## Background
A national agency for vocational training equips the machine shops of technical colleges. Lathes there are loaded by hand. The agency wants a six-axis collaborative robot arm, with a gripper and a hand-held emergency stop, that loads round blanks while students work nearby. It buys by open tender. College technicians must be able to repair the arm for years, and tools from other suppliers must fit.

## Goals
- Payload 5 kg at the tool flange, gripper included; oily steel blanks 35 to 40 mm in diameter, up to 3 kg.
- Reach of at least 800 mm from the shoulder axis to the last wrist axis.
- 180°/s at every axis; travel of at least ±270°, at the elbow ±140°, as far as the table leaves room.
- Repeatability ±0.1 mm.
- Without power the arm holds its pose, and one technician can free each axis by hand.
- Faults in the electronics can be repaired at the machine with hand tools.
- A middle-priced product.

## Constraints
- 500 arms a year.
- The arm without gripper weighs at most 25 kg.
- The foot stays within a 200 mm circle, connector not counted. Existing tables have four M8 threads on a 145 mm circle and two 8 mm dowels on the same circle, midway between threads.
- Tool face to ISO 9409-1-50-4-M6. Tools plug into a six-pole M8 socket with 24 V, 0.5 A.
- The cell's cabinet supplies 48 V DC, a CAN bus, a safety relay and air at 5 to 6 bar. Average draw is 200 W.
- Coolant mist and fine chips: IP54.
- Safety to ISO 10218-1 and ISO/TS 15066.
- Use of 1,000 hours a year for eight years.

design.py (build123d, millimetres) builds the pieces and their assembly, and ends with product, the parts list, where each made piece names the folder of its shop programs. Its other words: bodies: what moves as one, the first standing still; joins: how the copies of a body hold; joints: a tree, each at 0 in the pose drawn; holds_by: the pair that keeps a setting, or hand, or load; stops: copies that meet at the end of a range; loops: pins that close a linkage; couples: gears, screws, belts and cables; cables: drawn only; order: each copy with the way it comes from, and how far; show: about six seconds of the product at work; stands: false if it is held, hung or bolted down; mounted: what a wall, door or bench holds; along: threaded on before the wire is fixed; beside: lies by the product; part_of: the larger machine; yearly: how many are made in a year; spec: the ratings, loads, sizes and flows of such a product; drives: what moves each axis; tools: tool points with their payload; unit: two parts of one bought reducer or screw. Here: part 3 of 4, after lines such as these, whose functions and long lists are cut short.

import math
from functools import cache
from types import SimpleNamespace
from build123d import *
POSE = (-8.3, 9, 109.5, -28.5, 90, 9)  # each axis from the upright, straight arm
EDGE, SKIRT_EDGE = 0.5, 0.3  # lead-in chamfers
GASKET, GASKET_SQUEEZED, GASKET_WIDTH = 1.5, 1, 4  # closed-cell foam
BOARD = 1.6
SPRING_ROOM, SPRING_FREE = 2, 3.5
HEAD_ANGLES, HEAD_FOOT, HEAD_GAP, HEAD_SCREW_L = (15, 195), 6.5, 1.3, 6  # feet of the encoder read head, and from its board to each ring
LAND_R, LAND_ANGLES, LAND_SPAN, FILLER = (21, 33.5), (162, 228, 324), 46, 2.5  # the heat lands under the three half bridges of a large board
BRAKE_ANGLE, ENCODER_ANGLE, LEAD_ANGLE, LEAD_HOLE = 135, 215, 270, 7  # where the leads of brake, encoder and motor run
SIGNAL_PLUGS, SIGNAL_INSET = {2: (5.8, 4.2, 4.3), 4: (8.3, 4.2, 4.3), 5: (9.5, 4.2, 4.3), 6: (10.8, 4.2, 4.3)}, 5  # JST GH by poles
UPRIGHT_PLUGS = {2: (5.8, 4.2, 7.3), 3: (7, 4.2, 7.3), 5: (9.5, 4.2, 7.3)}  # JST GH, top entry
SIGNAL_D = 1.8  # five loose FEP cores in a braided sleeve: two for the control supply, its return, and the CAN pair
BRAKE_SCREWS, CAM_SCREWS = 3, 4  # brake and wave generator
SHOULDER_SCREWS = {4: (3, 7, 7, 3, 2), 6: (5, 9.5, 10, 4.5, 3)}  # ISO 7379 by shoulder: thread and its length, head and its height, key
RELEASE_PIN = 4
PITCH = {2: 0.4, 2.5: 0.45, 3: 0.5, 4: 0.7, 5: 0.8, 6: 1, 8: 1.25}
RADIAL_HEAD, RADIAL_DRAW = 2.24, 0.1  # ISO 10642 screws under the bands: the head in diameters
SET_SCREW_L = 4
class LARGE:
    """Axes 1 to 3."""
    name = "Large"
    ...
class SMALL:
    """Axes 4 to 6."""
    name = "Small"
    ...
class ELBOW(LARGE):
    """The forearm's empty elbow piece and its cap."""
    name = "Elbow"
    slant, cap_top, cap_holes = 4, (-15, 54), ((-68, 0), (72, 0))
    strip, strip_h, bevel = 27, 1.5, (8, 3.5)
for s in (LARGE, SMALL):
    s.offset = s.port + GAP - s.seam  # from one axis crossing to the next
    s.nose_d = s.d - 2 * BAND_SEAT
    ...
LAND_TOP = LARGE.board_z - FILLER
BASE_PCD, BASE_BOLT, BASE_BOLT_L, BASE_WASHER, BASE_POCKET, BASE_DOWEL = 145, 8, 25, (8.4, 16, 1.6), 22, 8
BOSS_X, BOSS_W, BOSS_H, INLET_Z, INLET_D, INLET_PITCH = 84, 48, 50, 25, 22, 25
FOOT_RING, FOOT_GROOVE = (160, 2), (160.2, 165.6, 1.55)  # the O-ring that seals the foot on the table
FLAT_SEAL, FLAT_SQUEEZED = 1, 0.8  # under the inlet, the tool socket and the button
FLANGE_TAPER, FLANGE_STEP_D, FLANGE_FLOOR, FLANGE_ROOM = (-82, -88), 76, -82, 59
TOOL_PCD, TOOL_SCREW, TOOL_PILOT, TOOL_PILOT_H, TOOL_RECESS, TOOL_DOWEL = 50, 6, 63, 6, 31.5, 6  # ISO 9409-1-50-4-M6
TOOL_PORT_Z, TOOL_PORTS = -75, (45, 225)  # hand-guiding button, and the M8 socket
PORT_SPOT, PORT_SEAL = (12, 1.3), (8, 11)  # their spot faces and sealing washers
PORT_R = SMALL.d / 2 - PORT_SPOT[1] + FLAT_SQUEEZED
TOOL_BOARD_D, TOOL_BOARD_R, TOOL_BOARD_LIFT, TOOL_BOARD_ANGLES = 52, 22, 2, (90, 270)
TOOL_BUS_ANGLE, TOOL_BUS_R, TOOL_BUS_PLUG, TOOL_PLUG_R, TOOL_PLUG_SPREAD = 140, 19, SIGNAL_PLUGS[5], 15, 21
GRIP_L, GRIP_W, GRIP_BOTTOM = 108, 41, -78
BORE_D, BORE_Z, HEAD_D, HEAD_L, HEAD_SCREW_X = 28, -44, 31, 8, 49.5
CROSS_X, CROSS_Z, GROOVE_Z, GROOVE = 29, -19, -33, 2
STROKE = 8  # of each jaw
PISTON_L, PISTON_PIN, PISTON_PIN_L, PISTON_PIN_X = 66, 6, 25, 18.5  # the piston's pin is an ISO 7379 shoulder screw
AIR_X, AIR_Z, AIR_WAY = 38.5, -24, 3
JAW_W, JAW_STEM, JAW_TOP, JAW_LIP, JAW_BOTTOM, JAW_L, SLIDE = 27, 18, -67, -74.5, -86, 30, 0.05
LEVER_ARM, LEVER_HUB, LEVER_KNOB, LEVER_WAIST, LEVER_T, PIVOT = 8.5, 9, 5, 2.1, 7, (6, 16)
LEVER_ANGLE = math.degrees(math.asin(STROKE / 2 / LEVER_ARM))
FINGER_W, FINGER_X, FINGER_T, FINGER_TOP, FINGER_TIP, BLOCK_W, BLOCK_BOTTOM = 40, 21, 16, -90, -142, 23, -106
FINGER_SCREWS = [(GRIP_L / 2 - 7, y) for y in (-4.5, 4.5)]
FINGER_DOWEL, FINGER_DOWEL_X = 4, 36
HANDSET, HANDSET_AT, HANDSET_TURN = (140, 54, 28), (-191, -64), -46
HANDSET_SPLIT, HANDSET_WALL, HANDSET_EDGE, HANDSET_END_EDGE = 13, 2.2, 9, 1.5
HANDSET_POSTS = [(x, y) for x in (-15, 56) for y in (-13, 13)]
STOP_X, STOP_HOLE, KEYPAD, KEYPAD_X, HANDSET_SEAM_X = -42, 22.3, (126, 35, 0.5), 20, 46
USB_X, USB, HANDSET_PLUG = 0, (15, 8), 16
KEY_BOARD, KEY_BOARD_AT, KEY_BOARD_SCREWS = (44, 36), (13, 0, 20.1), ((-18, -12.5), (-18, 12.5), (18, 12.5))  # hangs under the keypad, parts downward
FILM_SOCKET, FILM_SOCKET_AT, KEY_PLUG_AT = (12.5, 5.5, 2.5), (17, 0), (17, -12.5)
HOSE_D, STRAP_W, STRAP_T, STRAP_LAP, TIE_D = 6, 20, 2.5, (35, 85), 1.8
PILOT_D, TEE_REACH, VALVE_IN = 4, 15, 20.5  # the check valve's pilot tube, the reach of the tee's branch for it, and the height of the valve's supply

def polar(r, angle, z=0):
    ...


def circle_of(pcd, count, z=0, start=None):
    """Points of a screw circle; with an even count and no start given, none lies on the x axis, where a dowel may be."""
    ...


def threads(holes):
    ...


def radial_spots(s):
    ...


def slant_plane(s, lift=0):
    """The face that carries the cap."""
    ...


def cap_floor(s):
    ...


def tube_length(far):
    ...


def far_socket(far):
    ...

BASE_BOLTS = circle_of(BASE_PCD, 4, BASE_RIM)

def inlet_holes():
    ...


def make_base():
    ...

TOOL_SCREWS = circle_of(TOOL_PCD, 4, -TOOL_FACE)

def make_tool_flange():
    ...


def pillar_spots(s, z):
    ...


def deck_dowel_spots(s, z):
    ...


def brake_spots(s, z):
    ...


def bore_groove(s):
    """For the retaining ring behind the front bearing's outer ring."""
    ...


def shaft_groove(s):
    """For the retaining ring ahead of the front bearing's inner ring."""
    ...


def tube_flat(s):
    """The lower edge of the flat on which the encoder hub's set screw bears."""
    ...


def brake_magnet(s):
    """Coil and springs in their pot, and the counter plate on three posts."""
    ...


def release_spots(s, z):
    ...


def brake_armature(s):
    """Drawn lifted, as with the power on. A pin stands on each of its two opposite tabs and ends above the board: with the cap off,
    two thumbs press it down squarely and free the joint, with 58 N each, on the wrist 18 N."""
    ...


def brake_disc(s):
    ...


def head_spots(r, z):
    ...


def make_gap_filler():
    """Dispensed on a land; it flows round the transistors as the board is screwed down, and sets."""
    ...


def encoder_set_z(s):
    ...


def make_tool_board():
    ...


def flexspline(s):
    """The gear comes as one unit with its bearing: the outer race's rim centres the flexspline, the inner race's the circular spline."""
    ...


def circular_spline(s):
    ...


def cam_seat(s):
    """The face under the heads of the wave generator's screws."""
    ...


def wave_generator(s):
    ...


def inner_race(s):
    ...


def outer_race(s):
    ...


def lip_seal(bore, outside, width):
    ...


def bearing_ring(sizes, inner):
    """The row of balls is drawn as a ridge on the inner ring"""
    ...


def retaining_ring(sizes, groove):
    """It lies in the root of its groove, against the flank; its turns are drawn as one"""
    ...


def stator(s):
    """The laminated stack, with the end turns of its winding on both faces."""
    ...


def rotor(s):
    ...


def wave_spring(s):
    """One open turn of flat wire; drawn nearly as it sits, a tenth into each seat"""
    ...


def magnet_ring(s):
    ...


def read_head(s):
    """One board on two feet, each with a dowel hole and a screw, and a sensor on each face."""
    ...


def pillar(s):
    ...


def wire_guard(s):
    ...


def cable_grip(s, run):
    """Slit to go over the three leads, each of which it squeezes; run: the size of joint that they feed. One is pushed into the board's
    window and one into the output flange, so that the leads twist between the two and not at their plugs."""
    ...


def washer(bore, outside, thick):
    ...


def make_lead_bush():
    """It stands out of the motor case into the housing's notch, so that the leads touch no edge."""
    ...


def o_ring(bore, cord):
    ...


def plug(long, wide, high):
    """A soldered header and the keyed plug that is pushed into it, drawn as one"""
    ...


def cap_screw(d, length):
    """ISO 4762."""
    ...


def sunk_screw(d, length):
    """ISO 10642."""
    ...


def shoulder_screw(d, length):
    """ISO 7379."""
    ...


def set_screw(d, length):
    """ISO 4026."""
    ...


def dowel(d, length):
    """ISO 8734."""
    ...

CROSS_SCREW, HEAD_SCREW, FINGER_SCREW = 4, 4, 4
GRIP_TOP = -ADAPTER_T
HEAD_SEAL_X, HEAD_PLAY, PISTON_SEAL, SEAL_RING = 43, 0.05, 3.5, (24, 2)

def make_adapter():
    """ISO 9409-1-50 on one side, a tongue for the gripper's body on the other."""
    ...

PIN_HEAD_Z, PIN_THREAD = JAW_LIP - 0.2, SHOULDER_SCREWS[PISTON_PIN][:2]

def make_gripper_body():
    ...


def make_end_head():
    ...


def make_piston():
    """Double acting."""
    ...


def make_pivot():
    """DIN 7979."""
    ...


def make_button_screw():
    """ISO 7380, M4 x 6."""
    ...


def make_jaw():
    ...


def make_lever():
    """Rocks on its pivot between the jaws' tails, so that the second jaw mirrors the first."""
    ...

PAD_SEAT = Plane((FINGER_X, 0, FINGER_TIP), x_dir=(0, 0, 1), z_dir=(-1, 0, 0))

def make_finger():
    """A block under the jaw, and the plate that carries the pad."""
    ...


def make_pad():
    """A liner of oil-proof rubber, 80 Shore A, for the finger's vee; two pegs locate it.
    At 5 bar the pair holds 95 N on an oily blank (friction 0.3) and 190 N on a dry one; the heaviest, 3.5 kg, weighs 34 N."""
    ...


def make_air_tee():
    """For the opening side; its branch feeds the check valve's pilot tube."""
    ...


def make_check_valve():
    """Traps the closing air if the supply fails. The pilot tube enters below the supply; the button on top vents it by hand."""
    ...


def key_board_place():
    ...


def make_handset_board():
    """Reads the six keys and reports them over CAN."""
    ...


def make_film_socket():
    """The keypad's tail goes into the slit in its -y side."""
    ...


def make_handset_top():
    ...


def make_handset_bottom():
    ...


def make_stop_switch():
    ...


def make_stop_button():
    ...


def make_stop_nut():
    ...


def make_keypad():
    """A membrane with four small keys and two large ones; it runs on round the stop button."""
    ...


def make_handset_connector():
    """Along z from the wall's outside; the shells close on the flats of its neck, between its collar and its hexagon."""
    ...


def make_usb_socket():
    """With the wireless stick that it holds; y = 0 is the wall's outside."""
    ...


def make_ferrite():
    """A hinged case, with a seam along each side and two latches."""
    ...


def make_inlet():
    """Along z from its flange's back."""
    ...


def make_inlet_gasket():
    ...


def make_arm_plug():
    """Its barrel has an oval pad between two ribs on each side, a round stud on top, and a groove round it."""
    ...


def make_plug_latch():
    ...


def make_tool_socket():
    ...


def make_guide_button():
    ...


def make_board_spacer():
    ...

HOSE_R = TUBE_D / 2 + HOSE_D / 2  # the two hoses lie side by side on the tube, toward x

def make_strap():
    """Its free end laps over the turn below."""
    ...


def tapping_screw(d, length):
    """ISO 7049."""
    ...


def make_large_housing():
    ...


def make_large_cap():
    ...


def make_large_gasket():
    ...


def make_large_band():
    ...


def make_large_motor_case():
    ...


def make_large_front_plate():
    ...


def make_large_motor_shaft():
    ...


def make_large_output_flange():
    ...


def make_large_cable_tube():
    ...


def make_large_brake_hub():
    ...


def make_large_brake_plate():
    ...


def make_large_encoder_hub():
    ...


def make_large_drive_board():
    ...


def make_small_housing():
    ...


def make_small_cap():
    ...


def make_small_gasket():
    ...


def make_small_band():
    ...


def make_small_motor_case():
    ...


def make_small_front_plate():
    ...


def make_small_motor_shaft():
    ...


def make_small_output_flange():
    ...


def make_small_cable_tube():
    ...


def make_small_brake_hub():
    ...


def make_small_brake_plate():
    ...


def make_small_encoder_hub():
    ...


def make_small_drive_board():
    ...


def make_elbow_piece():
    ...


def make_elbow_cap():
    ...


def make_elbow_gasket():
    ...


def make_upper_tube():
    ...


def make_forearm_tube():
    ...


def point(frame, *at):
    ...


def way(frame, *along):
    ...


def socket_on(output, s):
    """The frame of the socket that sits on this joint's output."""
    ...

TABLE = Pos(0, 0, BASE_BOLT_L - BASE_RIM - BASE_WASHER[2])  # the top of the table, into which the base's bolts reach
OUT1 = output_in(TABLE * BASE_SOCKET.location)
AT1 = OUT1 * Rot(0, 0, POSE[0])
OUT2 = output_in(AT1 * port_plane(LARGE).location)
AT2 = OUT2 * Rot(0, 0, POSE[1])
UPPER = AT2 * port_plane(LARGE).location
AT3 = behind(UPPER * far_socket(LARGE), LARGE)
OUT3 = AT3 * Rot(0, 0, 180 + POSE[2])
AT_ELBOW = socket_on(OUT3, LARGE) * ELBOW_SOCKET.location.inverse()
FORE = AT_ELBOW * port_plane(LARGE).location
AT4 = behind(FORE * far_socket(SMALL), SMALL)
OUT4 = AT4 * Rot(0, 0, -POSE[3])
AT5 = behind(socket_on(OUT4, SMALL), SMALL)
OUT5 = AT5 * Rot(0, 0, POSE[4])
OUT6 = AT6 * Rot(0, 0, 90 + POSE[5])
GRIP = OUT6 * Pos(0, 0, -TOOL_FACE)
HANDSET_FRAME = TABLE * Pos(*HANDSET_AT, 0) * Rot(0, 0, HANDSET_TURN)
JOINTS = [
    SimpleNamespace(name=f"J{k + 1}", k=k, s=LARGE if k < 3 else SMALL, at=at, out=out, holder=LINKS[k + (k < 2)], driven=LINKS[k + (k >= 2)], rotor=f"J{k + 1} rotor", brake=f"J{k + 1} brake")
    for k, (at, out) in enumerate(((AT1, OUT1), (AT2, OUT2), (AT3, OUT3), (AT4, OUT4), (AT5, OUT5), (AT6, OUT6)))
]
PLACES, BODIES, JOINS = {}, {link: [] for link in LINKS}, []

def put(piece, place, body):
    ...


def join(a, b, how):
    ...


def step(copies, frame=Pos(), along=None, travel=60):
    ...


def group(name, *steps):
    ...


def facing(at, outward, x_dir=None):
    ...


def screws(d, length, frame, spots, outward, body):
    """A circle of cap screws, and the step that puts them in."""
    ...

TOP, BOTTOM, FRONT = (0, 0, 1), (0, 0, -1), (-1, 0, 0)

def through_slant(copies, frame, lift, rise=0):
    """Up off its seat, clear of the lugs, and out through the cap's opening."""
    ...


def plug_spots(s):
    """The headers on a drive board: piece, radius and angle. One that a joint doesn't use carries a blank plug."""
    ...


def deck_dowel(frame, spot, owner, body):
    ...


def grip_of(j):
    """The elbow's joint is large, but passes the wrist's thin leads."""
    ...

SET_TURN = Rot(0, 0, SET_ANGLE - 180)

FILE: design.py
def motor_steps(j):
    s, at, n = j.s, j.at, j.s.name
    fixed = lambda piece, z=0: put(piece, at * Pos(0, 0, z), j.holder)
    turning = lambda piece, z=0: put(piece, at * Pos(0, 0, z), j.rotor)
    shaft, j.magnets, case, j.stator, plate = turning(f"{n} motor shaft"), turning(f"{n} rotor"), fixed(f"{n} motor case"), fixed(f"{n} stator"), fixed(f"{n} front plate")
    front = turning(f"Bearing {BEARINGS[s.front]} inner", s.front_z), fixed(f"Bearing {BEARINGS[s.front]} outer", s.front_z)
    rear = turning(f"Bearing {BEARINGS[s.rear]} inner", s.rear_z), fixed(f"Bearing {BEARINGS[s.rear]} outer", s.rear_z)
    spring, seal = fixed(f"{n} wave spring", s.floor_z - SPRING_ROOM - 0.1), put(f"{n} shaft seal", at * Pos(0, 0, s.seal_z) * Rot(180, 0, 0), j.holder)
    bore_ring, shaft_rings = fixed(f"{n} bore ring"), [turning(f"{n} shaft ring")] if s.shaft_ring else []
    outward = polar(1, LEAD_ANGLE)
    bush = put("Lead bush", at * facing(polar(s.case_d / 2, LEAD_ANGLE, s.lead_z), outward), j.holder)
    inner_seal = put(f"{n} tube seal", at * Pos(0, 0, s.shaft_z + s.tube_seal[2] + EDGE) * Rot(180, 0, 0), j.rotor)
    j.hub, j.coil = turning(f"{n} brake hub"), [fixed(f"{n} brake magnet"), put(f"{n} brake armature", at, j.brake)]
    steady = put(f"Bearing {BEARINGS[s.tube_bearing]} inner", at * Pos(0, 0, s.tube_bearing_z), j.driven), turning(f"Bearing {BEARINGS[s.tube_bearing]} outer", s.tube_bearing_z)
    dowels = [deck_dowel(at, spot, case, j.holder) for spot in deck_dowel_spots(s, s.cup_top)]
    # The stator is bonded, since a warm case would let go of a press fit; the rear bearing slides in its seat under the wave spring.
    for a, b in ((j.magnets, shaft), (j.stator, case)):
        join(a, b, "glue")
    for a, b in ((bush, case), (front[0], shaft), (rear[0], shaft), (front[1], plate), (seal, plate), (inner_seal, shaft), (j.hub, shaft), (steady[1], j.hub)):
        join(a, b, "press")
    wound_in = lambda name: {"put": [name], "in_place": "opened"}
    return [
        group(f"{j.name} front plate", step(plate), step(front, at, TOP), wound_in(bore_ring)),
        group(f"{j.name} shaft", step(shaft), step(j.magnets, at, TOP, 90), step(rear, at, TOP), step(inner_seal, at, BOTTOM),
              step(f"@{j.name} front plate", at, BOTTOM), *map(wound_in, shaft_rings), step(seal, at, BOTTOM)),
        group(f"{j.name} motor", step(case), step(dowels, at, TOP), step(bush, at, tuple(outward), 20), step(j.stator, at, BOTTOM), step(spring, at, BOTTOM), step(f"@{j.name} shaft", at, BOTTOM, 100),
              step(j.hub, at, TOP), step(steady, at, TOP), step([*j.coil, turning(f"{n} brake disc")], at, TOP), screws(s.pillar, s.brake_l, at, brake_spots(s, s.armature_z), TOP, j.holder)),
    ]


def gear_steps(j):
    """What is built aside, and what then goes into the housing from the output's end."""
    s, at, out, n = j.s, j.at, j.out, j.s.name
    flex, outer, inner = put(f"{n} flexspline", at, j.holder), put(f"{n} outer race", at, j.holder), put(f"{n} inner race", out, j.driven)
    o_ring = put(f"{n} O-ring", at * Pos(0, 0, s.plate_z - 0.39 * s.o_ring[1]), j.holder)
    rings = [put(f"{n} spline O-ring", out * Pos(0, 0, z + way * 0.39 * s.spline_ring[1]), j.driven) for z, way in ((s.spline_top, -1), (s.spline_z, 1))]
    seal = put(f"{n} output seal", at * Pos(0, 0, s.spline_top), j.holder)
    j.cam, j.spline = put(f"{n} wave generator", at, j.rotor), put(f"{n} circular spline", out, j.driven)
    flange, tube = put(f"{n} output flange", out, j.driven), put(f"{n} cable tube", at * SET_TURN, j.driven)
    grip = put(grip_of(j), out * Pos(0, 0, s.out_z - s.hub) * Rot(180, 0, 0), j.driven)
    pin = spigot_dowel(s, socket_on(out, s), flange, j.driven)
    for a, b in ((seal, outer), (tube, flange), (grip, flange)):
        join(a, b, "press")
    aside = [
        group(f"{j.name} circular spline", step(j.spline), step(rings[0], at, TOP), step(rings[1], at, BOTTOM)),
        group(f"{j.name} gear", step([outer, inner]), step(seal, at, BOTTOM), step(f"@{j.name} circular spline", at, BOTTOM), step(flex, at, TOP), step(o_ring, at, TOP)),
        group(f"{j.name} output", step(flange), step(tube, at, TOP), step(pin, at, BOTTOM)),
    ]
    return aside, [
        step(f"@{j.name} motor", at, BOTTOM, 110), step(f"@{j.name} gear", at, BOTTOM),
        screws(s.screw, s.gear_l, at, circle_of(s.gear_pcd, s.gear_n, s.shoulder - s.gear_grip), BOTTOM, j.holder),
        step(j.cam, at, BOTTOM), screws(s.cam_screw, s.cam_l, at, circle_of(s.cam_pcd, CAM_SCREWS, cam_seat(s)), BOTTOM, j.rotor),
        step(f"@{j.name} output", at, BOTTOM, 130), screws(s.screw, s.out_l, out, circle_of(s.out_pcd, s.out_n, s.out_z), BOTTOM, j.driven), step(grip, at, BOTTOM),
    ]


def rear_steps(j):
    """Encoders and board: what is built aside, and what then goes in through the cap's opening."""
    s, at, n = j.s, j.at, j.s.name
    rings = put(f"{n} magnet ring", at * Pos(0, 0, s.neck_top), j.rotor), put(f"{n} magnet ring", at * Pos(0, 0, s.collar_z - s.magnet[2]), j.driven)
    plate, head, collar = put(f"{n} brake plate", at, j.holder), put(f"{n} read head", at, j.holder), put(f"{n} encoder hub", at * SET_TURN, j.driven)
    dowels = [deck_dowel(at, spot, plate, j.holder) for spot in head_spots(s.head_dowel_r, s.brake_top)]
    fillers = [put("Gap filler", at * Rot(0, 0, a) * Pos(0, 0, LAND_TOP), j.holder) for a in LAND_ANGLES if s is LARGE]
    pins = [put(f"{n} release pin", at * Pos(spot), j.brake) for spot in release_spots(s, s.armature_z + s.armature_t + s.release_l)]
    pillars = [put(f"{n} pillar", at * Pos(spot), j.holder) for spot in pillar_spots(s, s.brake_top)]
    guard = put(f"{n} wire guard", at * Pos(0, 0, s.tube_top + 0.8), j.driven)
    grub = put(f"Set screw M{s.grub}x{SET_SCREW_L}", at * SET_TURN * facing((tube_flat(s).X - SET_SCREW_L, 0, encoder_set_z(s)), FRONT), j.driven)
    board, grip = put(f"{n} drive board", at * Pos(0, 0, s.board_z), j.holder), put(grip_of(j), at * Pos(0, 0, s.board_z + BOARD) * Rot(0, 0, s.tube_angle), j.holder)
    plugs = [put(piece, at * Pos(polar(r, a, s.board_z + BOARD)) * Rot(0, 0, a + 90), j.holder) for piece, r, a in plug_spots(s).values()]
    for a, b, how in ((rings[0], j.hub, "glue"), (rings[1], collar, "glue"), (guard, collar, "press"), (grip, board, "press"), *((p, board, "solder") for p in plugs), *((f, plate, "glue") for f in fillers)):
        join(a, b, how)
    aside = [
        group(f"{j.name} brake plate", step(plate), step(dowels, at, TOP)), group(f"{j.name} encoder hub", step(collar), step(rings[1], at, BOTTOM)), group(f"{j.name} board", step(board), step(plugs, at, TOP)),
    ]
    return aside, [
        step(rings[0], at, TOP), through_slant([f"@{j.name} brake plate"], at, s.tube_top + 1 - s.cup_top), step(pillars, at, TOP), through_slant([head], at, s.pillar_l + 0.5),
        screws(2, HEAD_SCREW_L, at, head_spots(s.head_r, s.cup_top + HEAD_SCREW_L), TOP, j.holder),
        step(f"@{j.name} encoder hub", at, TOP), step(grub, at * SET_TURN, FRONT), step(guard, at, TOP), *([{"put": fillers, "in_place": "poured"}] if fillers else []),
        through_slant([f"@{j.name} board"], at, 0.3, rise=3), screws(s.pillar, 6, at, pillar_spots(s, s.board_z + BOARD), TOP, j.holder), step(pins, at, TOP), step(grip, at, TOP),
    ]


def joint_steps(j):
    """A whole joint, built and run in on the bench."""
    j.housing = put(f"{j.s.name} housing", j.at, j.holder)
    motor, (gear_aside, gear), (rear_aside, rear) = motor_steps(j), gear_steps(j), rear_steps(j)
    return [*motor, *gear_aside, *rear_aside, group(j.name, step(j.housing), *gear, *rear)]


def spigot_dowel(s, socket, owner, body):
    pin = put(f"Dowel {s.dowel}x{2 * s.dowel}", socket * Pos(s.dowel_r, 0, -s.socket - s.dowel), body)
    join(pin, owner, "press")
    return pin


def seam_steps(s, socket, owner, body):
    """The radial screws of one seam, crosswise, and the band that is stretched over them."""
    spots = radial_spots(s)
    crosswise = [spots[k + half * len(spots) // 2] for k in range(len(spots) // 2) for half in (0, 1)]
    sunk = lambda at, inward: put(f"Sunk screw M{s.radial}x{s.radial_l}", socket * facing(at + Vector(0, 0, RADIAL_DRAW), -inward), body)
    steps = [step(sunk(at, inward), socket, tuple(-inward), 35) for at, inward in crosswise]
    join(cover := put(f"{s.name} band", socket, body), owner, "press")  # stretched on
    return steps + [{"put": [cover], "in_place": "opened"}]


def cap_steps(s, at, body):
    face, rim = at * slant_plane(s).location, at * slant_plane(s, GASKET_SQUEEZED).location
    seal, lid = put(f"{s.name} gasket", face * Pos(0, 0, (GASKET_SQUEEZED - GASKET) / 2), body), put(f"{s.name} cap", rim, body)
    sleeves = [put(f"Sleeve M{s.cap_screw:g}", face * Pos(spot), body) for spot in s.cap_holes]
    return [step(seal, face, TOP, 90), step(lid, face, TOP, 90), step(sleeves, face, TOP), {**screws(s.cap_screw, s.cap_screw_l, rim, [(*spot, cap_floor(s)) for spot in s.cap_holes], TOP, body), "travel": 60}]


def tube_steps(piece, frame, far, owner, body):
    tube = put(piece, frame, body)
    pins = spigot_dowel(LARGE, frame, tube, body), spigot_dowel(far, frame * far_socket(far), tube, body)
    return [group(piece, step(tube), step(pins[0], frame, BOTTOM), step(pins[1], frame, TOP)), step(f"@{piece}", frame, TOP), *seam_steps(LARGE, frame, owner, body)]


INLET = TABLE * facing((BOSS_X + FLAT_SQUEEZED, 0, INLET_Z), (1, 0, 0), (0, 0, 1))
UNDER_FLANGE = Pos(0, 0, -(FLAT_SEAL + FLAT_SQUEEZED) / 2)


def base_steps():
    base, inlet = put("Base", TABLE, "base"), put("Inlet", INLET, "base")
    washers = [put("Washer M8", TABLE * Pos(at), "base") for at in BASE_BOLTS]
    seal, foot_ring = put("Inlet gasket", INLET * UNDER_FLANGE, "base"), put("Foot O-ring", TABLE * Pos(0, 0, FOOT_GROOVE[2] / 2), "base")
    join(foot_ring, base, "press")  # stretched into its groove
    return [
        group("base", step(base), {"put": [foot_ring], "in_place": "opened"}), step("@base"),
        step(seal, INLET, TOP), step(inlet, INLET, TOP), screws(3, 10, TABLE, [h.at + Vector(3 + FLAT_SQUEEZED, 0, 0) for h in inlet_holes()[1:]], (1, 0, 0), "base"),
        step(washers, TABLE, TOP), screws(BASE_BOLT, BASE_BOLT_L, TABLE * Pos(0, 0, BASE_WASHER[2]), BASE_BOLTS, TOP, "base"),
    ]


TOOL_BOARD = OUT6 * Pos(0, 0, FLANGE_FLOOR + TOOL_BOARD_LIFT)
# Socket and button are screwed in with their leads hanging free; their plugs pass the threaded holes, and go in from above.
TOOL_PLUGS = {
    "bus": ("Tool bus plug", TOOL_BUS_R, TOOL_BUS_ANGLE), "button": ("Upright plug 2 poles", TOOL_PLUG_R, TOOL_PORTS[0]),
    "outputs": ("Upright plug 3 poles", TOOL_PLUG_R, TOOL_PORTS[1] - TOOL_PLUG_SPREAD), "inputs": ("Upright plug 3 poles", TOOL_PLUG_R, TOOL_PORTS[1] + TOOL_PLUG_SPREAD),
}


def flange_steps():
    body = "flange"
    flange, board = put("Tool flange", OUT6, body), put("Tool board", TOOL_BOARD, body)
    spots = [polar(TOOL_BOARD_R, a) for a in TOOL_BOARD_ANGLES]
    spacers = [put("Board spacer", TOOL_BOARD * Pos(spot) * Pos(0, 0, -TOOL_BOARD_LIFT), body) for spot in spots]
    plugs = [put(piece, TOOL_BOARD * Pos(polar(r, a, BOARD)) * Rot(0, 0, a + 90), body) for piece, r, a in TOOL_PLUGS.values()]
    seats = [OUT6 * facing(polar(PORT_R, a, TOOL_PORT_Z), polar(1, a)) for a in TOOL_PORTS]
    ports = [step(put(name, place, body), seat, TOP, 30) for piece, seat in zip(("Guide button", "Tool socket"), seats) for name, place in (("Port seal", seat * UNDER_FLANGE), (piece, seat))]
    for p in plugs:
        join(p, board, "solder")
    return [
        group("tool board", step(board), step(plugs, OUT6, TOP)),
        group("tool flange", step(flange), step(spacers, OUT6, TOP), step("@tool board", OUT6, TOP), screws(2.5, 8, TOOL_BOARD, [spot + Vector(0, 0, BOARD) for spot in spots], TOP, body), *ports),
        step("@tool flange", OUT6, BOTTOM), *seam_steps(SMALL, socket_on(OUT6, SMALL), flange, body),
    ]


PIVOT_Z = JAW_TOP - LEVER_T - 0.2
LEVER = GRIP * Pos(0, 0, PIVOT_Z + 0.1) * Rot(0, 0, -LEVER_ANGLE)
JAW_FRAMES = {"near jaw": GRIP, "far jaw": GRIP * Rot(0, 0, 180)}


def gripper_steps():
    body, along = "flange", lambda frame, x: frame * facing((x, 0, BORE_Z), (1, 0, 0), (0, 0, 1))
    adapter, case = put("Adapter", GRIP, body), put("Gripper body", GRIP, body)
    key = put("Dowel 6x12", GRIP * Pos(TOOL_PCD / 2, 0, -6), body)
    piston, lever, pivot = put("Piston", along(GRIP, STROKE / 2), "near jaw"), put("Lever", LEVER, "lever"), put("Pivot", GRIP * Pos(0, 0, PIVOT_Z), body)
    rings = [put("Seal ring", along(GRIP, STROKE / 2 + e * (PISTON_L / 2 - PISTON_SEAL)), "near jaw") for e in (-1, 1)]
    drive, keeper = put("Piston pin", GRIP * facing((PISTON_PIN_X, 0, PIN_HEAD_Z), BOTTOM), "near jaw"), put("Button screw M4x6", GRIP * facing((0, 0, PIVOT_Z), BOTTOM), body)
    for a, b in ((key, adapter), (pivot, case)):
        join(a, b, "press")
    aside = [group("piston", step(piston), {"put": rings, "in_place": "opened"}), group("adapter", step(adapter), step(key, GRIP, TOP))]
    steps, last = [step(case), step(pivot, GRIP, BOTTOM), step("@piston", GRIP, (1, 0, 0), 110)], []
    for jaw, frame in JAW_FRAMES.items():
        aside.append(group(f"{jaw} head", step(put("End head", along(frame, 0), body)), {"put": [put("Seal ring", along(frame, HEAD_SEAL_X), body)], "in_place": "opened"}))
        side = 1 if jaw == "near jaw" else -1
        stopper = put("Set screw M3x4", frame * Pos(AIR_X, 0, GRIP_TOP - 0.5), body)
        elbow = put("Check valve" if side > 0 else "Air tee", GRIP * facing((side * AIR_X, GRIP_W / 2, AIR_Z), (0, 1, 0), FRONT), body)
        slide, tip, pad = put("Jaw", frame, jaw), put("Finger", frame, jaw), put("Pad", frame * PAD_SEAT.location, jaw)
        pin = put("Dowel 4x8", frame * Pos(FINGER_DOWEL_X, 0, JAW_BOTTOM - FINGER_DOWEL), jaw)
        join(pin, slide, "press")
        join(pad, tip, "glue")
        join(stopper, case, "glue")  # thread locker
        aside += [group(jaw, step(slide), step(pin, GRIP, BOTTOM)), group(f"{jaw} finger", step(tip), step(pad, frame, FRONT))]
        steps += [step(f"@{jaw} head", frame, (1, 0, 0)), screws(HEAD_SCREW, 20, frame, [(HEAD_SCREW_X, 0, GRIP_TOP - 4)], TOP, body), step(stopper, GRIP, TOP), step(elbow, GRIP, (0, 1, 0)),
                  step(f"@{jaw}", frame, (1, 0, 0), 70)]
        last += [step(f"@{jaw} finger", GRIP, BOTTOM), screws(FINGER_SCREW, 25, frame, [(*spot, BLOCK_BOTTOM) for spot in FINGER_SCREWS], BOTTOM, jaw)]
    return [
        *aside, group("gripper", *steps, *[step(piece, GRIP, BOTTOM) for piece in (lever, keeper, drive)], *last),
        step("@adapter", GRIP, BOTTOM), screws(TOOL_SCREW, 12, GRIP, [(at.X, at.Y, GRIP_TOP + 6.5) for at in TOOL_SCREWS], BOTTOM, body),
        step("@gripper", GRIP, BOTTOM), screws(CROSS_SCREW, 16, GRIP, [(x, 6 - GRIP_W / 2, CROSS_Z) for x in (-CROSS_X, CROSS_X)], (0, -1, 0), body),
    ]


HANDSET_END = HANDSET_FRAME * facing((HANDSET[0] / 2, 0, HANDSET_SPLIT), (1, 0, 0), (0, 0, 1))


def handset_steps():
    at, before = HANDSET_FRAME, len(BODIES["base"])
    part = lambda piece, *spot: put(piece, at * Pos(*spot), "base")
    top, bottom, keypad = part("Handset top", 0, 0, 0), part("Handset bottom", 0, 0, 0), part("Keypad", 0, 0, HANDSET[2])
    stop, nut = [part(piece, STOP_X, 0, HANDSET[2] + KEYPAD[2]) for piece in ("Stop switch", "Stop button")], part("Stop nut", STOP_X, 0, HANDSET[2] - HANDSET_WALL)
    ports = put("Handset connector", HANDSET_END, "base"), part("USB socket", USB_X, -HANDSET[1] / 2, HANDSET_SPLIT)
    fixings = [put("Handset screw", at * facing((*spot, HANDSET_SPLIT - 3), BOTTOM), "base") for spot in HANDSET_POSTS]
    ferrite = put("Ferrite", HANDSET_END * Pos(0, 0, 22), "base")
    deck = at * key_board_place()
    board, board_screws = put("Handset board", deck, "base"), [put("Board screw", deck * Pos(*spot, BOARD), "base") for spot in KEY_BOARD_SCREWS]
    sockets = [put(piece, deck * Pos(*spot, BOARD) * Rot(0, 0, 90), "base") for piece, spot in (("Film socket", FILM_SOCKET_AT), ("Plug 4 poles", KEY_PLUG_AT))]
    for a, b, how in ((keypad, top, "glue"), *((socket, board, "solder") for socket in sockets)):
        join(a, b, how)
    BESIDE.extend(BODIES["base"][before:])
    return [
        group("handset board", step(board), step(sockets, at, BOTTOM)),
        group("handset", step(top), step(keypad, at, TOP), step(stop, at, TOP), step(nut, at, BOTTOM), step("@handset board", at, BOTTOM), step(board_screws, at, BOTTOM),
              step(ports, at, BOTTOM), step(bottom, at, BOTTOM), step(fixings, at, BOTTOM)),
        step("@handset", at, TOP), {"put": [ferrite], "in_place": "threaded"},  # its two halves clip round the cord
    ]


# The air line's straps: (frame, distance along its z, angle about its z, link, the tube that the strap is tied to).
STRAPS = ((UPPER, 51, 110, "upper arm", "Upper tube-1"), (UPPER, 199, 90, "upper arm", "Upper tube-1"), (FORE, 71, 265, "forearm", "Forearm tube-1"), (FORE, 254, 250, "forearm", "Forearm tube-1"))


def under_strap(k):
    frame, z, angle, body, _ = STRAPS[k]
    return [(body, frame, tuple(polar(HOSE_R, angle, z + e * STRAP_W / 2)), tuple(polar(1, angle + 90)), "strap") for e in (-1, 1)]


AIR_LINE = [
    ("base", TABLE, (179, -17, 4), (0, 1, 0), ""), ("base", TABLE, (162, -22, 38), (0, 1, 0), ""), ("base", TABLE, (129, -27, 56), (0, 1, 0.6), "tie"), ("base", TABLE, (62, -52, 83), (0, 0.3, 1), ""),
    ("shoulder", AT1, (-66, -9, -52), (0, -0.5, 1), "tie"), ("shoulder", AT1, (-50, 44, -22), (0, -0.5, 1), ""), ("shoulder", AT1, (-18, 66, 5), (-0.5, 0, 1), ""), ("shoulder", AT1, (18, 67, 25), (-0.7, 0, 1), "tie"),
    ("upper arm", UPPER, (-70, 65, -24), (-0.5, 0, 1), ""), ("upper arm", UPPER, (-40, 55, 11), (-1, -0.6, 0.3), "tie"), *under_strap(0), ("upper arm", UPPER, (-8, 48, 120), (-1, 0, 0), ""), *under_strap(1),
    ("upper arm", UPPER, (6, 57, 256), (-1, 0, 0), "tie"), ("upper arm", UPPER, (8, 66, 286), (-1, 0, 0), "tie"), ("upper arm", UPPER, (5, 80, 339), (-1, -0.3, 0), ""),
    ("upper arm", UPPER, (-15, 92, 394), (-1, -0.5, 0), "tie"), ("upper arm", UPPER, (-40, 88, 434), (-1, -0.6, 0), ""),
    ("forearm", FORE, (-72, -81, -147), (1, -0.5, 0), "tie"), ("forearm", FORE, (-50, -88, -94), (1, -0.6, 0), ""), ("forearm", FORE, (-32, -78, -38), (1, -0.6, 0), "tie"), ("forearm", FORE, (-15, -59, 20), (1, -0.3, 0), ""),
    *under_strap(2), ("forearm", FORE, (-7, -44, 145), (1, -0.2, 0), "tie"), *under_strap(3), ("forearm", FORE, (-32, -46, 294), (1, -0.5, 0.5), ""),
    ("wrist 1", AT5, (44, 51, -29), (-0.6, 0, -1), ""), ("wrist 1", AT5, (14, 60, -45), (0, 0, -1), "tie"), ("wrist 1", AT5, (-25, 75, -32), (-0.6, 0, -1), "tie"), ("wrist 1", AT5, (-52, 66, -10), (-0.6, 0, -1), ""),
    ("wrist 1", AT5, (-72, 32, 2), (0, 0, -1), ""), ("wrist 1", AT5, (-80, -31, -10), (-0.6, 0, -1), ""),
    ("flange", GRIP, (-84, -40, 9), (1, 0, 0), ""), ("flange", GRIP, (-80, -13, -7), (1, 0, 0), "tie"), ("flange", GRIP, (-82, 17, -19), (1, 0, 0), ""),
]


def air_stations():
    """Each place on the air line as a frame: z along the hoses, x across the pair."""
    spots, frames = [point(frame, *at) for _, frame, at, _, _ in AIR_LINE], []
    for k, (_, frame, _, across, held) in enumerate(AIR_LINE):
        ahead = (spots[min(k + 1, len(spots) - 1)] - spots[k], spots[k] - spots[max(k - 1, 0)])
        along = way(frame, *TOP) if held == "strap" else sum((v.normalized() for v in ahead if v.length), Vector()).normalized()
        across = way(frame, *across)
        across -= along * across.dot(along)
        frames.append(facing(spots[k], along, -across if frames and across.dot(way(frames[-1], 1, 0, 0)) < 0 else across))
    return frames


def air_steps():
    straps = [put("Strap", frame * Pos(0, 0, z) * Rot(0, 0, angle), body) for frame, z, angle, body, _ in STRAPS]
    for strap, (*_, tube) in zip(straps, STRAPS):
        join(strap, tube, "tie")  # wrapped, and closed by its hooks and loops
    return [{"put": straps, "in_place": "wound"}]


BEARINGS = {(35, 47, 7): 6807, (25, 37, 7): 6805, (17, 26, 5): 6803, (17, 23, 4): 6703, (12, 18, 4): 6701}
BESIDE = []
J1, J2, J3, J4, J5, J6 = JOINTS
ORDER = [s for j in JOINTS for s in joint_steps(j)]
ELBOW_PIECE = put("Elbow piece", AT_ELBOW, "forearm")
ORDER += [
    *base_steps(),
    step("@J1", AT1, TOP), *seam_steps(LARGE, socket_on(OUT1, LARGE), "Base-1", "base"),
    step("@J2", AT2, TOP), *seam_steps(LARGE, socket_on(OUT2, LARGE), J1.housing, "shoulder"),
    *tube_steps("Upper tube", UPPER, LARGE, J2.housing, "upper arm"),
    step("@J3", UPPER, TOP), *seam_steps(LARGE, UPPER * far_socket(LARGE), J3.housing, "upper arm"),
    step(ELBOW_PIECE, AT3, BOTTOM), *seam_steps(LARGE, socket_on(OUT3, LARGE), ELBOW_PIECE, "forearm"),
    *tube_steps("Forearm tube", FORE, SMALL, ELBOW_PIECE, "forearm"),
    step("@J4", FORE, TOP), *seam_steps(SMALL, FORE * far_socket(SMALL), J4.housing, "forearm"),
    step("@J5", AT4, BOTTOM), *seam_steps(SMALL, socket_on(OUT4, SMALL), J5.housing, "wrist 1"),
    step("@J6", AT5, BOTTOM), *seam_steps(SMALL, socket_on(OUT5, SMALL), J6.housing, "wrist 2"),
    *flange_steps(),
    *[s for j in JOINTS for s in cap_steps(j.s, j.at, j.holder)], *cap_steps(ELBOW, AT_ELBOW, "forearm"),
    *gripper_steps(),
    group("plug", step(put("Arm plug", INLET, "base")), step(put("Plug latch", INLET, "base"), INLET, FRONT)), step("@plug", INLET, TOP),
    *air_steps(), *handset_steps(),
]


# ================================================================ cables
def cable(d, finish, *legs):
    """A cable along straight runs with rounded corners; a leg is (body, frame, corners)."""
    corners = [(body, point(frame, *at)) for body, frame, spots in legs for at in spots]
    ways = [(b - a).normalized() for (_, a), (_, b) in zip(corners, corners[1:])]
    through = [[*corners[0], ways[0]]]
    for (body, at), before, after in zip(corners[1:], ways, ways[1:]):
        back = 3.2 * d * math.tan(math.radians(before.get_angle(after)) / 2)
        through += [[body, at - before * back, before], [body, at + after * back, after]] if back > 0.3 else [[body, at, before]]
    return {"d": d, "finish": finish, "through": through + [[*corners[-1], ways[-1]]]}


def arch(board_z, high, d):
    top = board_z + BOARD + high
    return top, top + 3.2 * d + 0.05


def lead_of(k, run):
    """Lead 0 is the signal cable, between 48 V (-1) and ground (1); run: the size of joint that they feed."""
    return run.wire if k else SIGNAL_D


def port_leg(j, k):
    """From the plug beside the port, down past the board's flat, and into the port."""
    s, y, r = j.s, k * j.s.wire_pitch, j.s.port_plugs[k == 0]
    (top, crown), down, clear = arch(s.board_z, (s.bus_plug if k else UPRIGHT_PLUGS[5])[2], lead_of(k, s)), s.board_flat + 2, s.board_d / 2 + 2.5
    return j.holder, j.at, [(r, y, top), (r, y, crown), (down, y, crown), (down, y, s.board_z + 2), (clear, y, s.brake_top + 5), (clear, y, 0)]


def tube_legs(j, k, across=(0, 1, 0)):
    """From the plug beside the board's window down through the cable tube, where the leads lie in waves, with the slack to twist as the joint turns; at the elbow from the fused plug."""
    s, run, inside = j.s, SMALL if j is J3 else j.s, j.at * Rot(0, 0, j.s.tube_angle)
    r, off = s.wrist_plug if k and j is J3 else s.tube_plugs[k == 0], k * run.wire_pitch
    y, (top, crown) = s.tube_hand * off, arch(s.board_z, (run.bus_plug if k else UPRIGHT_PLUGS[5])[2], lead_of(k, run))
    crown = max(crown, s.board_z + BOARD + run.bus_plug[2] + SIGNAL_D)
    mouth = [Vector(across) * off + Vector(0, 0, s.out_z - s.hub + z) for z in (8, -0.8)]
    first, last, waves = Vector(0, s.tube_hand, 0), way(inside.inverse() * j.out, *across), []
    posed = POSE[j.k] * SENSE[j.k] * (-1 if j.k < 2 else 1)
    twist = math.remainder(first.get_signed_angle(last, Vector(TOP)) - posed, 360) + posed  # laid with the least twist at the axis's zero
    for t, swing in ((0.25, 1), (0.5, -1), (0.75, 1)):
        row = first.rotate(Axis.Z, t * twist)
        waves.append(tuple(row * off + row.cross(Vector(TOP)) * swing * s.tube[1] / 4 + Vector(0, 0, (s.tube_top - 6) * (1 - t) + mouth[0].Z * t)))
    return [(j.holder, inside, [(r, y, top), (r, y, crown), (0, y, crown), (0, y, s.tube_top - 6), *waves[:2]]), (j.driven, inside, waves[2:]), (j.driven, j.out, [tuple(p) for p in mouth])]


def back(*legs):
    return [(body, frame, spots[::-1]) for body, frame, spots in legs[::-1]]


def harness(k, finish):
    """One of the bus's three leads, from the inlet to the last drive board. Where two headers face each other the leads change sides
    on their way, so that the red one ends on 48 V and the black one on ground at every plug."""
    (big, thick), (small, thin) = ((k * run.wire_pitch, lead_of(k, run)) for run in (LARGE, SMALL))
    crossed = (0, -1, 0)
    return [
        cable(thick, finish, *tube_legs(J1, k), ("base", TABLE, [(-big, 0, 55), (20, big, INLET_Z), (BOSS_X + FLAT_SQUEEZED - 16, big, INLET_Z)])),
        cable(thick, finish, *tube_legs(J2, k, crossed), *back(port_leg(J1, k))),
        cable(thick, finish, port_leg(J2, k), ("upper arm", UPPER, [(3 * big, 0, tube_length(LARGE) / 2)]), *back(port_leg(J3, k))),
        cable(thin, finish, *tube_legs(J3, k), ("forearm", AT_ELBOW, [(0, -small, 0), (LARGE.port, -small, 0)]), *back(port_leg(J4, k))),
        cable(thin, finish, *tube_legs(J4, k, crossed), *back(port_leg(J5, k))),
        cable(thin, finish, *tube_legs(J5, k, crossed), *back(port_leg(J6, k))),
    ]


def tool_leads():
    """The signal cable, which alone feeds the tool board, and the leads of button and socket."""
    board_z = FLANGE_FLOOR + TOOL_BOARD_LIFT
    to_plug = [tuple(polar(r, TOOL_BUS_ANGLE, board_z + BOARD + 2.4)) for r in (0, TOOL_BUS_R - TOOL_BUS_PLUG[1] / 2)]
    leads, (top, crown) = [cable(SIGNAL_D, "grey rubber", *tube_legs(J6, 0), ("flange", OUT6, to_plug))], arch(board_z, UPRIGHT_PLUGS[2][2], 1)
    for use, port, y in (("button", 0, -0.65), ("button", 0, 0.65), ("outputs", 1, 0), ("inputs", 1, 0)):
        _, r, angle = TOOL_PLUGS[use]
        tail = polar(PORT_R - 15, 0.9 * (TOOL_PORTS[port] - angle), TOOL_PORT_Z) + Vector(0, y, 0)
        leads.append(cable(1, "grey rubber", ("flange", OUT6 * Rot(0, 0, angle), [(r, y, top), (r, y, crown), (r + 6.5, y, crown), (r + 6.5, y, TOOL_PORT_Z), tuple(tail)])))
    return leads


def joint_leads(j):
    """Three phases, the brake's two leads, and the encoders' flat cable."""
    s, leads = j.s, []
    radial = lambda angle: j.at * Rot(0, 0, angle)
    (top, crown), up, down = arch(s.board_z, s.motor_plug_size[2], s.lead), s.case_d / 2 + 3 * s.lead + 0.5, s.notch[1] + 2
    for k, finish in ((-1, "yellow rubber"), (0, "blue rubber"), (1, "brown rubber")):
        y = k * s.lead
        spots = [(s.stator_d / 2 - 2, s.lead_z), (up, s.lead_z), (up, s.brake_top), (down, s.board_z - 3), (down, crown), (s.motor_plug, crown), (s.motor_plug, top)]
        leads.append(cable(s.lead, finish, (j.holder, radial(LEAD_ANGLE), [(r, y, z) for r, z in spots])))
    rim, mouth, level = s.board_d / 2 + 1.5, s.board_d / 2 - SIGNAL_INSET + SIGNAL_PLUGS[2][1] / 2, s.board_z + BOARD + 2
    round_rim = lambda r, z, y=0: [(r, y, z), (rim, y, z), (rim, y, level), (mouth, y, level)]
    for y, finish in ((-0.65, "red rubber"), (0.65, "black rubber")):
        leads.append(cable(1, finish, (j.holder, radial(BRAKE_ANGLE), round_rim(s.brake_d / 2, s.cup_z + s.coil_h / 2, y))))
    foot = [tuple(polar(r, HEAD_ANGLES[1] + turn - ENCODER_ANGLE, s.head_z + BOARD / 2)) for r, turn in ((s.head_r + HEAD_FOOT / 2, 0), (rim - 2, 0))]
    return leads + [cable(1, "grey rubber", (j.holder, radial(ENCODER_ANGLE), foot + round_rim(0, s.head_z + BOARD / 2)[1:]))]


def hose(side):
    """One hose of the pair, from the table to its fitting on the gripper."""
    stations = air_stations()
    through = [[body, point(frame, side * HOSE_D / 2, 0, 0), way(frame, *TOP)] for frame, (body, *_) in zip(stations, AIR_LINE)]
    y, outer = GRIP_W / 2 + 9.5, way(stations[-1], side, 0, 0).dot(way(GRIP, *FRONT)) > 0
    ends = [(-58, y + 12, AIR_Z), (-25, y + 11, AIR_Z), (AIR_X - 17, GRIP_W / 2 + VALVE_IN, AIR_Z)] if outer else [(-AIR_X - 17, y, AIR_Z)]
    return {"d": HOSE_D, "finish": "white plastic", "through": through + [["flange", point(GRIP, *at), way(GRIP, 1, 0, 0)] for at in ends]}

def pilot_tube():
    """From the tee on the opening side to the check valve, which its pressure unlocks."""
    y = GRIP_W / 2 + 9.5
    return cable(PILOT_D, "white plastic", ("flange", GRIP, [(TEE_REACH - AIR_X, y, AIR_Z), (AIR_X - 17, y, AIR_Z)]))


def tie(body, frame):
    """A cable tie round both hoses, from its head to its cut tail; flat, but drawn as a round cord"""
    x, r = HOSE_D / 2, (HOSE_D + TIE_D) / 2
    turns = [((x + r, 0), (0, 1)), ((x, r), (-1, 0)), ((-x, r), (-1, 0)), ((-x - r, 0), (0, -1)), ((-x, -r), (1, 0)), ((x, -r), (1, 0)), ((x + r, 0), (0, 1)), ((x + r + 1, r), (0.4, 1))]
    return {"d": TIE_D, "finish": "black plastic", "through": [[body, point(frame, *at, 0), way(frame, *along, 0)] for at, along in turns]}


def other_leads():
    inner = HANDSET[0] / 2 - 10
    inside = lambda d, finish, spots: cable(d, finish, ("base", HANDSET_FRAME, spots))
    stop = [inside(1.2, "yellow rubber", [(STOP_X + 9.5, y, HANDSET_SPLIT), (inner, y, HANDSET_SPLIT)]) for y in (-2.1, -0.7, 0.7, 2.1)]
    film, plug_at = (point(key_board_place(), x + size[1] / 2, y, BOARD + size[2] / 2) for (x, y), size in ((FILM_SOCKET_AT, FILM_SOCKET), (KEY_PLUG_AT, SIGNAL_PLUGS[4])))
    keys = inside(0.5, "grey rubber", [(KEYPAD_X + 20, 0, HANDSET[2]), (KEYPAD_X + 20, 0, film.Z), tuple(film)])
    bus = inside(SIGNAL_D, "grey rubber", [tuple(plug_at), (inner - 21, plug_at.Y, plug_at.Z), (inner - 11, 2, plug_at.Z), (inner, 2, plug_at.Z)])
    usb = inside(2, "grey rubber", [(USB_X, 12 - HANDSET[1] / 2, HANDSET_SPLIT), (USB_X, -5, HANDSET_SPLIT - 3), (inner, -2, HANDSET_SPLIT - 3)])
    out = way(HANDSET_END, *TOP)
    cord = [["base", point(HANDSET_END, 0, 0, 21), out], ["base", point(HANDSET_END, 0, 0, 58), out], ["base", point(TABLE, -62, -156, 10), (1, 0.35, 0)], ["base", point(TABLE, -10, -134, 4), (1, 0.3, -0.1)]]
    arm = [["base", point(INLET, 0, 0, 69), (1, 0, 0)], ["base", point(TABLE, 180, -3, 7), (0.4, -0.1, -1)]]
    return [*stop, keys, bus, usb, {"d": 7, "finish": "black rubber", "through": cord}, {"d": 9, "finish": "black rubber", "through": arm}]


def copies(piece, part):
    return [place * part for place in PLACES[piece]]


if __name__ == "__main__":
    assembly = Compound(children=[
        *copies("Base", make_base()),  # Base
        *copies("Large housing", make_large_housing()),  # Large housing
        *copies("Large motor shaft", make_large_motor_shaft()),  # Large motor shaft
        *copies("Large rotor", rotor(LARGE)),  # Large rotor
        *copies("Large motor case", make_large_motor_case()),  # Large motor case
        *copies("Large stator", stator(LARGE)),  # Large stator
        *copies("Large front plate", make_large_front_plate()),  # Large front plate
        *copies("Bearing 6807 inner", bearing_ring(LARGE.front, inner=True)),  # Bearing 6807 inner
        *copies("Bearing 6807 outer", bearing_ring(LARGE.front, inner=False)),  # Bearing 6807 outer
        *copies("Bearing 6805 inner", bearing_ring(LARGE.rear, inner=True)),  # Bearing 6805 inner
        *copies("Bearing 6805 outer", bearing_ring(LARGE.rear, inner=False)),  # Bearing 6805 outer
        *copies("Large wave spring", wave_spring(LARGE)),  # Large wave spring
        *copies("Large shaft seal", lip_seal(*LARGE.shaft_seal)),  # Large shaft seal
        *copies("Large bore ring", retaining_ring(LARGE.bore_ring, bore_groove(LARGE))),  # Large bore ring
        *copies("Large shaft ring", retaining_ring(LARGE.shaft_ring, shaft_groove(LARGE))),  # Large shaft ring
        *copies("Lead bush", make_lead_bush()),  # Lead bush
        *copies("Large flexspline", flexspline(LARGE)),  # Large flexspline
        *copies("Large outer race", outer_race(LARGE)),  # Large outer race
        *copies("Large inner race", inner_race(LARGE)),  # Large inner race
        *copies("Large O-ring", o_ring(*LARGE.o_ring)),  # Large O-ring
        *copies("Large output seal", lip_seal(*LARGE.out_seal)),  # Large output seal
        *copies("Large wave generator", wave_generator(LARGE)),  # Large wave generator
        *copies("Large circular spline", circular_spline(LARGE)),  # Large circular spline
        *copies("Large output flange", make_large_output_flange()),  # Large output flange
        *copies("Large cable tube", make_large_cable_tube()),  # Large cable tube
        *copies("Large wire guard", wire_guard(LARGE)),  # Large wire guard
        *copies("Large brake hub", make_large_brake_hub()),  # Large brake hub
        *copies("Large brake magnet", brake_magnet(LARGE)),  # Large brake magnet
        *copies("Large brake armature", brake_armature(LARGE)),  # Large brake armature
        *copies("Large brake disc", brake_disc(LARGE)),  # Large brake disc
        *copies("Bearing 6703 inner", bearing_ring(LARGE.tube_bearing, inner=True)),  # Bearing 6703 inner
        *copies("Bearing 6703 outer", bearing_ring(LARGE.tube_bearing, inner=False)),  # Bearing 6703 outer
        *copies("Large magnet ring", magnet_ring(LARGE)),  # Large magnet ring
        *copies("Large brake plate", make_large_brake_plate()),  # Large brake plate
        *copies("Large read head", read_head(LARGE)),  # Large read head
        *copies("Large encoder hub", make_large_encoder_hub()),  # Large encoder hub
        *copies("Large tube seal", lip_seal(*LARGE.tube_seal)),  # Large tube seal
        *copies("Large spline O-ring", o_ring(*LARGE.spline_ring)),  # Large spline O-ring
        *copies("Large cable grip", cable_grip(LARGE, LARGE)),  # Large cable grip
        *copies("Elbow cable grip", cable_grip(LARGE, SMALL)),  # Elbow cable grip
        *copies("Large release pin", shoulder_screw(RELEASE_PIN, LARGE.release_l)),  # Large release pin
        *copies("Gap filler", make_gap_filler()),  # Gap filler
        *copies("Large pillar", pillar(LARGE)),  # Large pillar
        *copies("Large drive board", make_large_drive_board()),  # Large drive board
        *copies("Large bus plug", plug(*LARGE.bus_plug)),  # Large bus plug
        *copies("Large motor plug", plug(*LARGE.motor_plug_size)),  # Large motor plug
        *copies("Plug 2 poles", plug(*SIGNAL_PLUGS[2])),  # Plug 2 poles
        *copies("Plug 4 poles", plug(*SIGNAL_PLUGS[4])),  # Plug 4 poles
        *copies("Plug 6 poles", plug(*SIGNAL_PLUGS[6])),  # Plug 6 poles
        *copies("Upright plug 2 poles", plug(*UPRIGHT_PLUGS[2])),  # Upright plug 2 poles
        *copies("Upright plug 3 poles", plug(*UPRIGHT_PLUGS[3])),  # Upright plug 3 poles
        *copies("Upright plug 5 poles", plug(*UPRIGHT_PLUGS[5])),  # Upright plug 5 poles
        *copies("Small housing", make_small_housing()),  # Small housing
        *copies("Small motor shaft", make_small_motor_shaft()),  # Small motor shaft
        *copies("Small rotor", rotor(SMALL)),  # Small rotor
        *copies("Small motor case", make_small_motor_case()),  # Small motor case
        *copies("Small stator", stator(SMALL)),  # Small stator
        *copies("Small front plate", make_small_front_plate()),  # Small front plate
        *copies("Bearing 6803 inner", bearing_ring(SMALL.rear, inner=True)),  # Bearing 6803 inner
        *copies("Bearing 6803 outer", bearing_ring(SMALL.rear, inner=False)),  # Bearing 6803 outer
        *copies("Small wave spring", wave_spring(SMALL)),  # Small wave spring
        *copies("Small shaft seal", lip_seal(*SMALL.shaft_seal)),  # Small shaft seal
        *copies("Small bore ring", retaining_ring(SMALL.bore_ring, bore_groove(SMALL))),  # Small bore ring
        *copies("Small flexspline", flexspline(SMALL)),  # Small flexspline
        *copies("Small outer race", outer_race(SMALL)),  # Small outer race
        *copies("Small inner race", inner_race(SMALL)),  # Small inner race
        *copies("Small O-ring", o_ring(*SMALL.o_ring)),  # Small O-ring
        *copies("Small output seal", lip_seal(*SMALL.out_seal)),  # Small output seal
        *copies("Small wave generator", wave_generator(SMALL)),  # Small wave generator
        *copies("Small circular spline", circular_spline(SMALL)),  # Small circular spline
        *copies("Small output flange", make_small_output_flange()),  # Small output flange
        *copies("Small cable tube", make_small_cable_tube()),  # Small cable tube
        *copies("Small wire guard", wire_guard(SMALL)),  # Small wire guard
        *copies("Small brake hub", make_small_brake_hub()),  # Small brake hub
        *copies("Small brake magnet", brake_magnet(SMALL)),  # Small brake magnet
        *copies("Small brake armature", brake_armature(SMALL)),  # Small brake armature
        *copies("Small brake disc", brake_disc(SMALL)),  # Small brake disc
        *copies("Bearing 6701 inner", bearing_ring(SMALL.tube_bearing, inner=True)),  # Bearing 6701 inner
        *copies("Bearing 6701 outer", bearing_ring(SMALL.tube_bearing, inner=False)),  # Bearing 6701 outer
        *copies("Small magnet ring", magnet_ring(SMALL)),  # Small magnet ring
        *copies("Small brake plate", make_small_brake_plate()),  # Small brake plate
        *copies("Small read head", read_head(SMALL)),  # Small read head
        *copies("Small encoder hub", make_small_encoder_hub()),  # Small encoder hub
        *copies("Small tube seal", lip_seal(*SMALL.tube_seal)),  # Small tube seal
        *copies("Small spline O-ring", o_ring(*SMALL.spline_ring)),  # Small spline O-ring
        *copies("Small cable grip", cable_grip(SMALL, SMALL)),  # Small cable grip
        *copies("Small release pin", shoulder_screw(RELEASE_PIN, SMALL.release_l)),  # Small release pin
        *copies("Small pillar", pillar(SMALL)),  # Small pillar
        *copies("Small drive board", make_small_drive_board()),  # Small drive board
        *copies("Small bus plug", plug(*SMALL.bus_plug)),  # Small bus plug
        *copies("Small motor plug", plug(*SMALL.motor_plug_size)),  # Small motor plug
        *copies("Elbow piece", make_elbow_piece()),  # Elbow piece
        *copies("Inlet", make_inlet()),  # Inlet
        *copies("Inlet gasket", make_inlet_gasket()),  # Inlet gasket
        *copies("Foot O-ring", o_ring(*FOOT_RING)),  # Foot O-ring
        *copies("Washer M8", washer(*BASE_WASHER)),  # Washer M8
        *copies("Large band", make_large_band()),  # Large band
        *copies("Upper tube", make_upper_tube()),  # Upper tube
        *copies("Forearm tube", make_forearm_tube()),  # Forearm tube
        *copies("Small band", make_small_band()),  # Small band
        *copies("Tool flange", make_tool_flange()),  # Tool flange
        *copies("Tool board", make_tool_board()),  # Tool board
        *copies("Board spacer", make_board_spacer()),  # Board spacer
        *copies("Tool bus plug", plug(*TOOL_BUS_PLUG)),  # Tool bus plug
        *copies("Guide button", make_guide_button()),  # Guide button
        *copies("Tool socket", make_tool_socket()),  # Tool socket
        *copies("Port seal", washer(*PORT_SEAL, FLAT_SEAL)),  # Port seal
        *copies("Large gasket", make_large_gasket()),  # Large gasket
        *copies("Large cap", make_large_cap()),  # Large cap
        *copies("Sleeve M3", washer(*LARGE.sleeve)),  # Sleeve M3
        *copies("Sleeve M2.5", washer(*SMALL.sleeve)),  # Sleeve M2.5
        *copies("Small gasket", make_small_gasket()),  # Small gasket
        *copies("Small cap", make_small_cap()),  # Small cap
        *copies("Elbow gasket", make_elbow_gasket()),  # Elbow gasket
        *copies("Elbow cap", make_elbow_cap()),  # Elbow cap
        *copies("Adapter", make_adapter()),  # Adapter
        *copies("Gripper body", make_gripper_body()),  # Gripper body
        *copies("Piston", make_piston()),  # Piston
        *copies("Piston pin", shoulder_screw(PISTON_PIN, PISTON_PIN_L)),  # Piston pin
        *copies("Lever", make_lever()),  # Lever
        *copies("Pivot", make_pivot()),  # Pivot
        *copies("Button screw M4x6", make_button_screw()),  # Button screw M4x6
        *copies("Seal ring", o_ring(*SEAL_RING)),  # Seal ring
        *copies("End head", make_end_head()),  # End head
        *copies("Air tee", make_air_tee()),  # Air tee
        *copies("Check valve", make_check_valve()),  # Check valve
        *copies("Jaw", make_jaw()),  # Jaw
        *copies("Finger", make_finger()),  # Finger
        *copies("Pad", make_pad()),  # Pad
        *copies("Arm plug", make_arm_plug()),  # Arm plug
        *copies("Plug latch", make_plug_latch()),  # Plug latch
        *copies("Strap", make_strap()),  # Strap
        *copies("Handset top", make_handset_top()),  # Handset top
        *copies("Handset bottom", make_handset_bottom()),  # Handset bottom
        *copies("Handset board", make_handset_board()),  # Handset board
        *copies("Film socket", make_film_socket()),  # Film socket
        *copies("Board screw", tapping_screw(2.2, 6.5)),  # Board screw
        *copies("Keypad", make_keypad()),  # Keypad
        *copies("Stop switch", make_stop_switch()),  # Stop switch
        *copies("Stop button", make_stop_button()),  # Stop button
        *copies("Stop nut", make_stop_nut()),  # Stop nut
        *copies("Handset connector", make_handset_connector()),  # Handset connector
        *copies("USB socket", make_usb_socket()),  # USB socket
        *copies("Handset screw", tapping_screw(2.9, 9.5)),  # Handset screw
        *copies("Ferrite", make_ferrite()),  # Ferrite
        *copies("Dowel 3x6", dowel(3, 6)),  # Dowel 3x6
        *copies("Dowel 4x8", dowel(4, 8)),  # Dowel 4x8
        *copies("Dowel 6x12", dowel(6, 12)),  # Dowel 6x12
        *copies("Screw M2.5x6", cap_screw(2.5, 6)),  # Screw M2.5x6
        *copies("Screw M2.5x8", cap_screw(2.5, 8)),  # Screw M2.5x8
        *copies("Screw M2.5x12", cap_screw(2.5, 12)),  # Screw M2.5x12
        *copies("Screw M2x6", cap_screw(2, 6)),  # Screw M2x6
        *copies("Screw M3x10", cap_screw(3, 10)),  # Screw M3x10
        *copies("Screw M3x16", cap_screw(3, 16)),  # Screw M3x16
        *copies("Screw M3x6", cap_screw(3, 6)),  # Screw M3x6
        *copies("Screw M3x8", cap_screw(3, 8)),  # Screw M3x8
        *copies("Screw M4x16", cap_screw(4, 16)),  # Screw M4x16
        *copies("Screw M4x20", cap_screw(4, 20)),  # Screw M4x20
        *copies("Screw M4x25", cap_screw(4, 25)),  # Screw M4x25
        *copies("Screw M6x12", cap_screw(6, 12)),  # Screw M6x12
        *copies("Screw M8x25", cap_screw(8, 25)),  # Screw M8x25
        *copies("Set screw M2x4", set_screw(2, SET_SCREW_L)),  # Set screw M2x4
        *copies("Set screw M3x4", set_screw(3, SET_SCREW_L)),  # Set screw M3x4
        *copies("Sunk screw M3x10", sunk_screw(3, 10)),  # Sunk screw M3x10
        *copies("Sunk screw M4x14", sunk_screw(4, 14)),  # Sunk screw M4x14
    ])


# ================================================================ the product
WHITE, GREY, BLACK = "#e4e6e4 paint", "#585e66 paint", "#1e1e20 anodised"


def made(name, material, finish, holes=()):
    return {name: {"folder": name.lower().replace(" ", "_"), "material": material, "finish": finish, **({"threads": threads(holes)} if threads(holes) else {})}}


def bought(name, what, material, finish, grams, **more):
    return {name: {"bought": what, "material": material, "finish": finish, "grams": grams, **more}}


def male(d, pitch, low, high):
    return {"male": True, "d": d, "pitch": pitch, "from": [0, 0, high], "to": [0, 0, low]}


def shoulder(name, d, length, grams):
    thread, thread_l = SHOULDER_SCREWS[d][:2]
    return bought(name, f"shoulder screw ISO 7379, {d} x {length}, M{thread}", "alloy steel 42CrMo4", "blackened steel", grams, threads=[male(thread, PITCH[thread], -length - thread_l, -length)])


def grip_piece(name, s, run, grams):
    return bought(f"{name} cable grip", f"slit rubber cable grommet for a hole of {s.window}, for two leads of {run.wire} and one of {SIGNAL_D}", "rubber", "black rubber", grams)


def ring_piece(name, seat, sizes, grams):
    return bought(name, "light spiral retaining ring for a {}, groove {}, section {} x {}".format(seat, *sizes), "spring steel", "steel", grams, flexible=True)
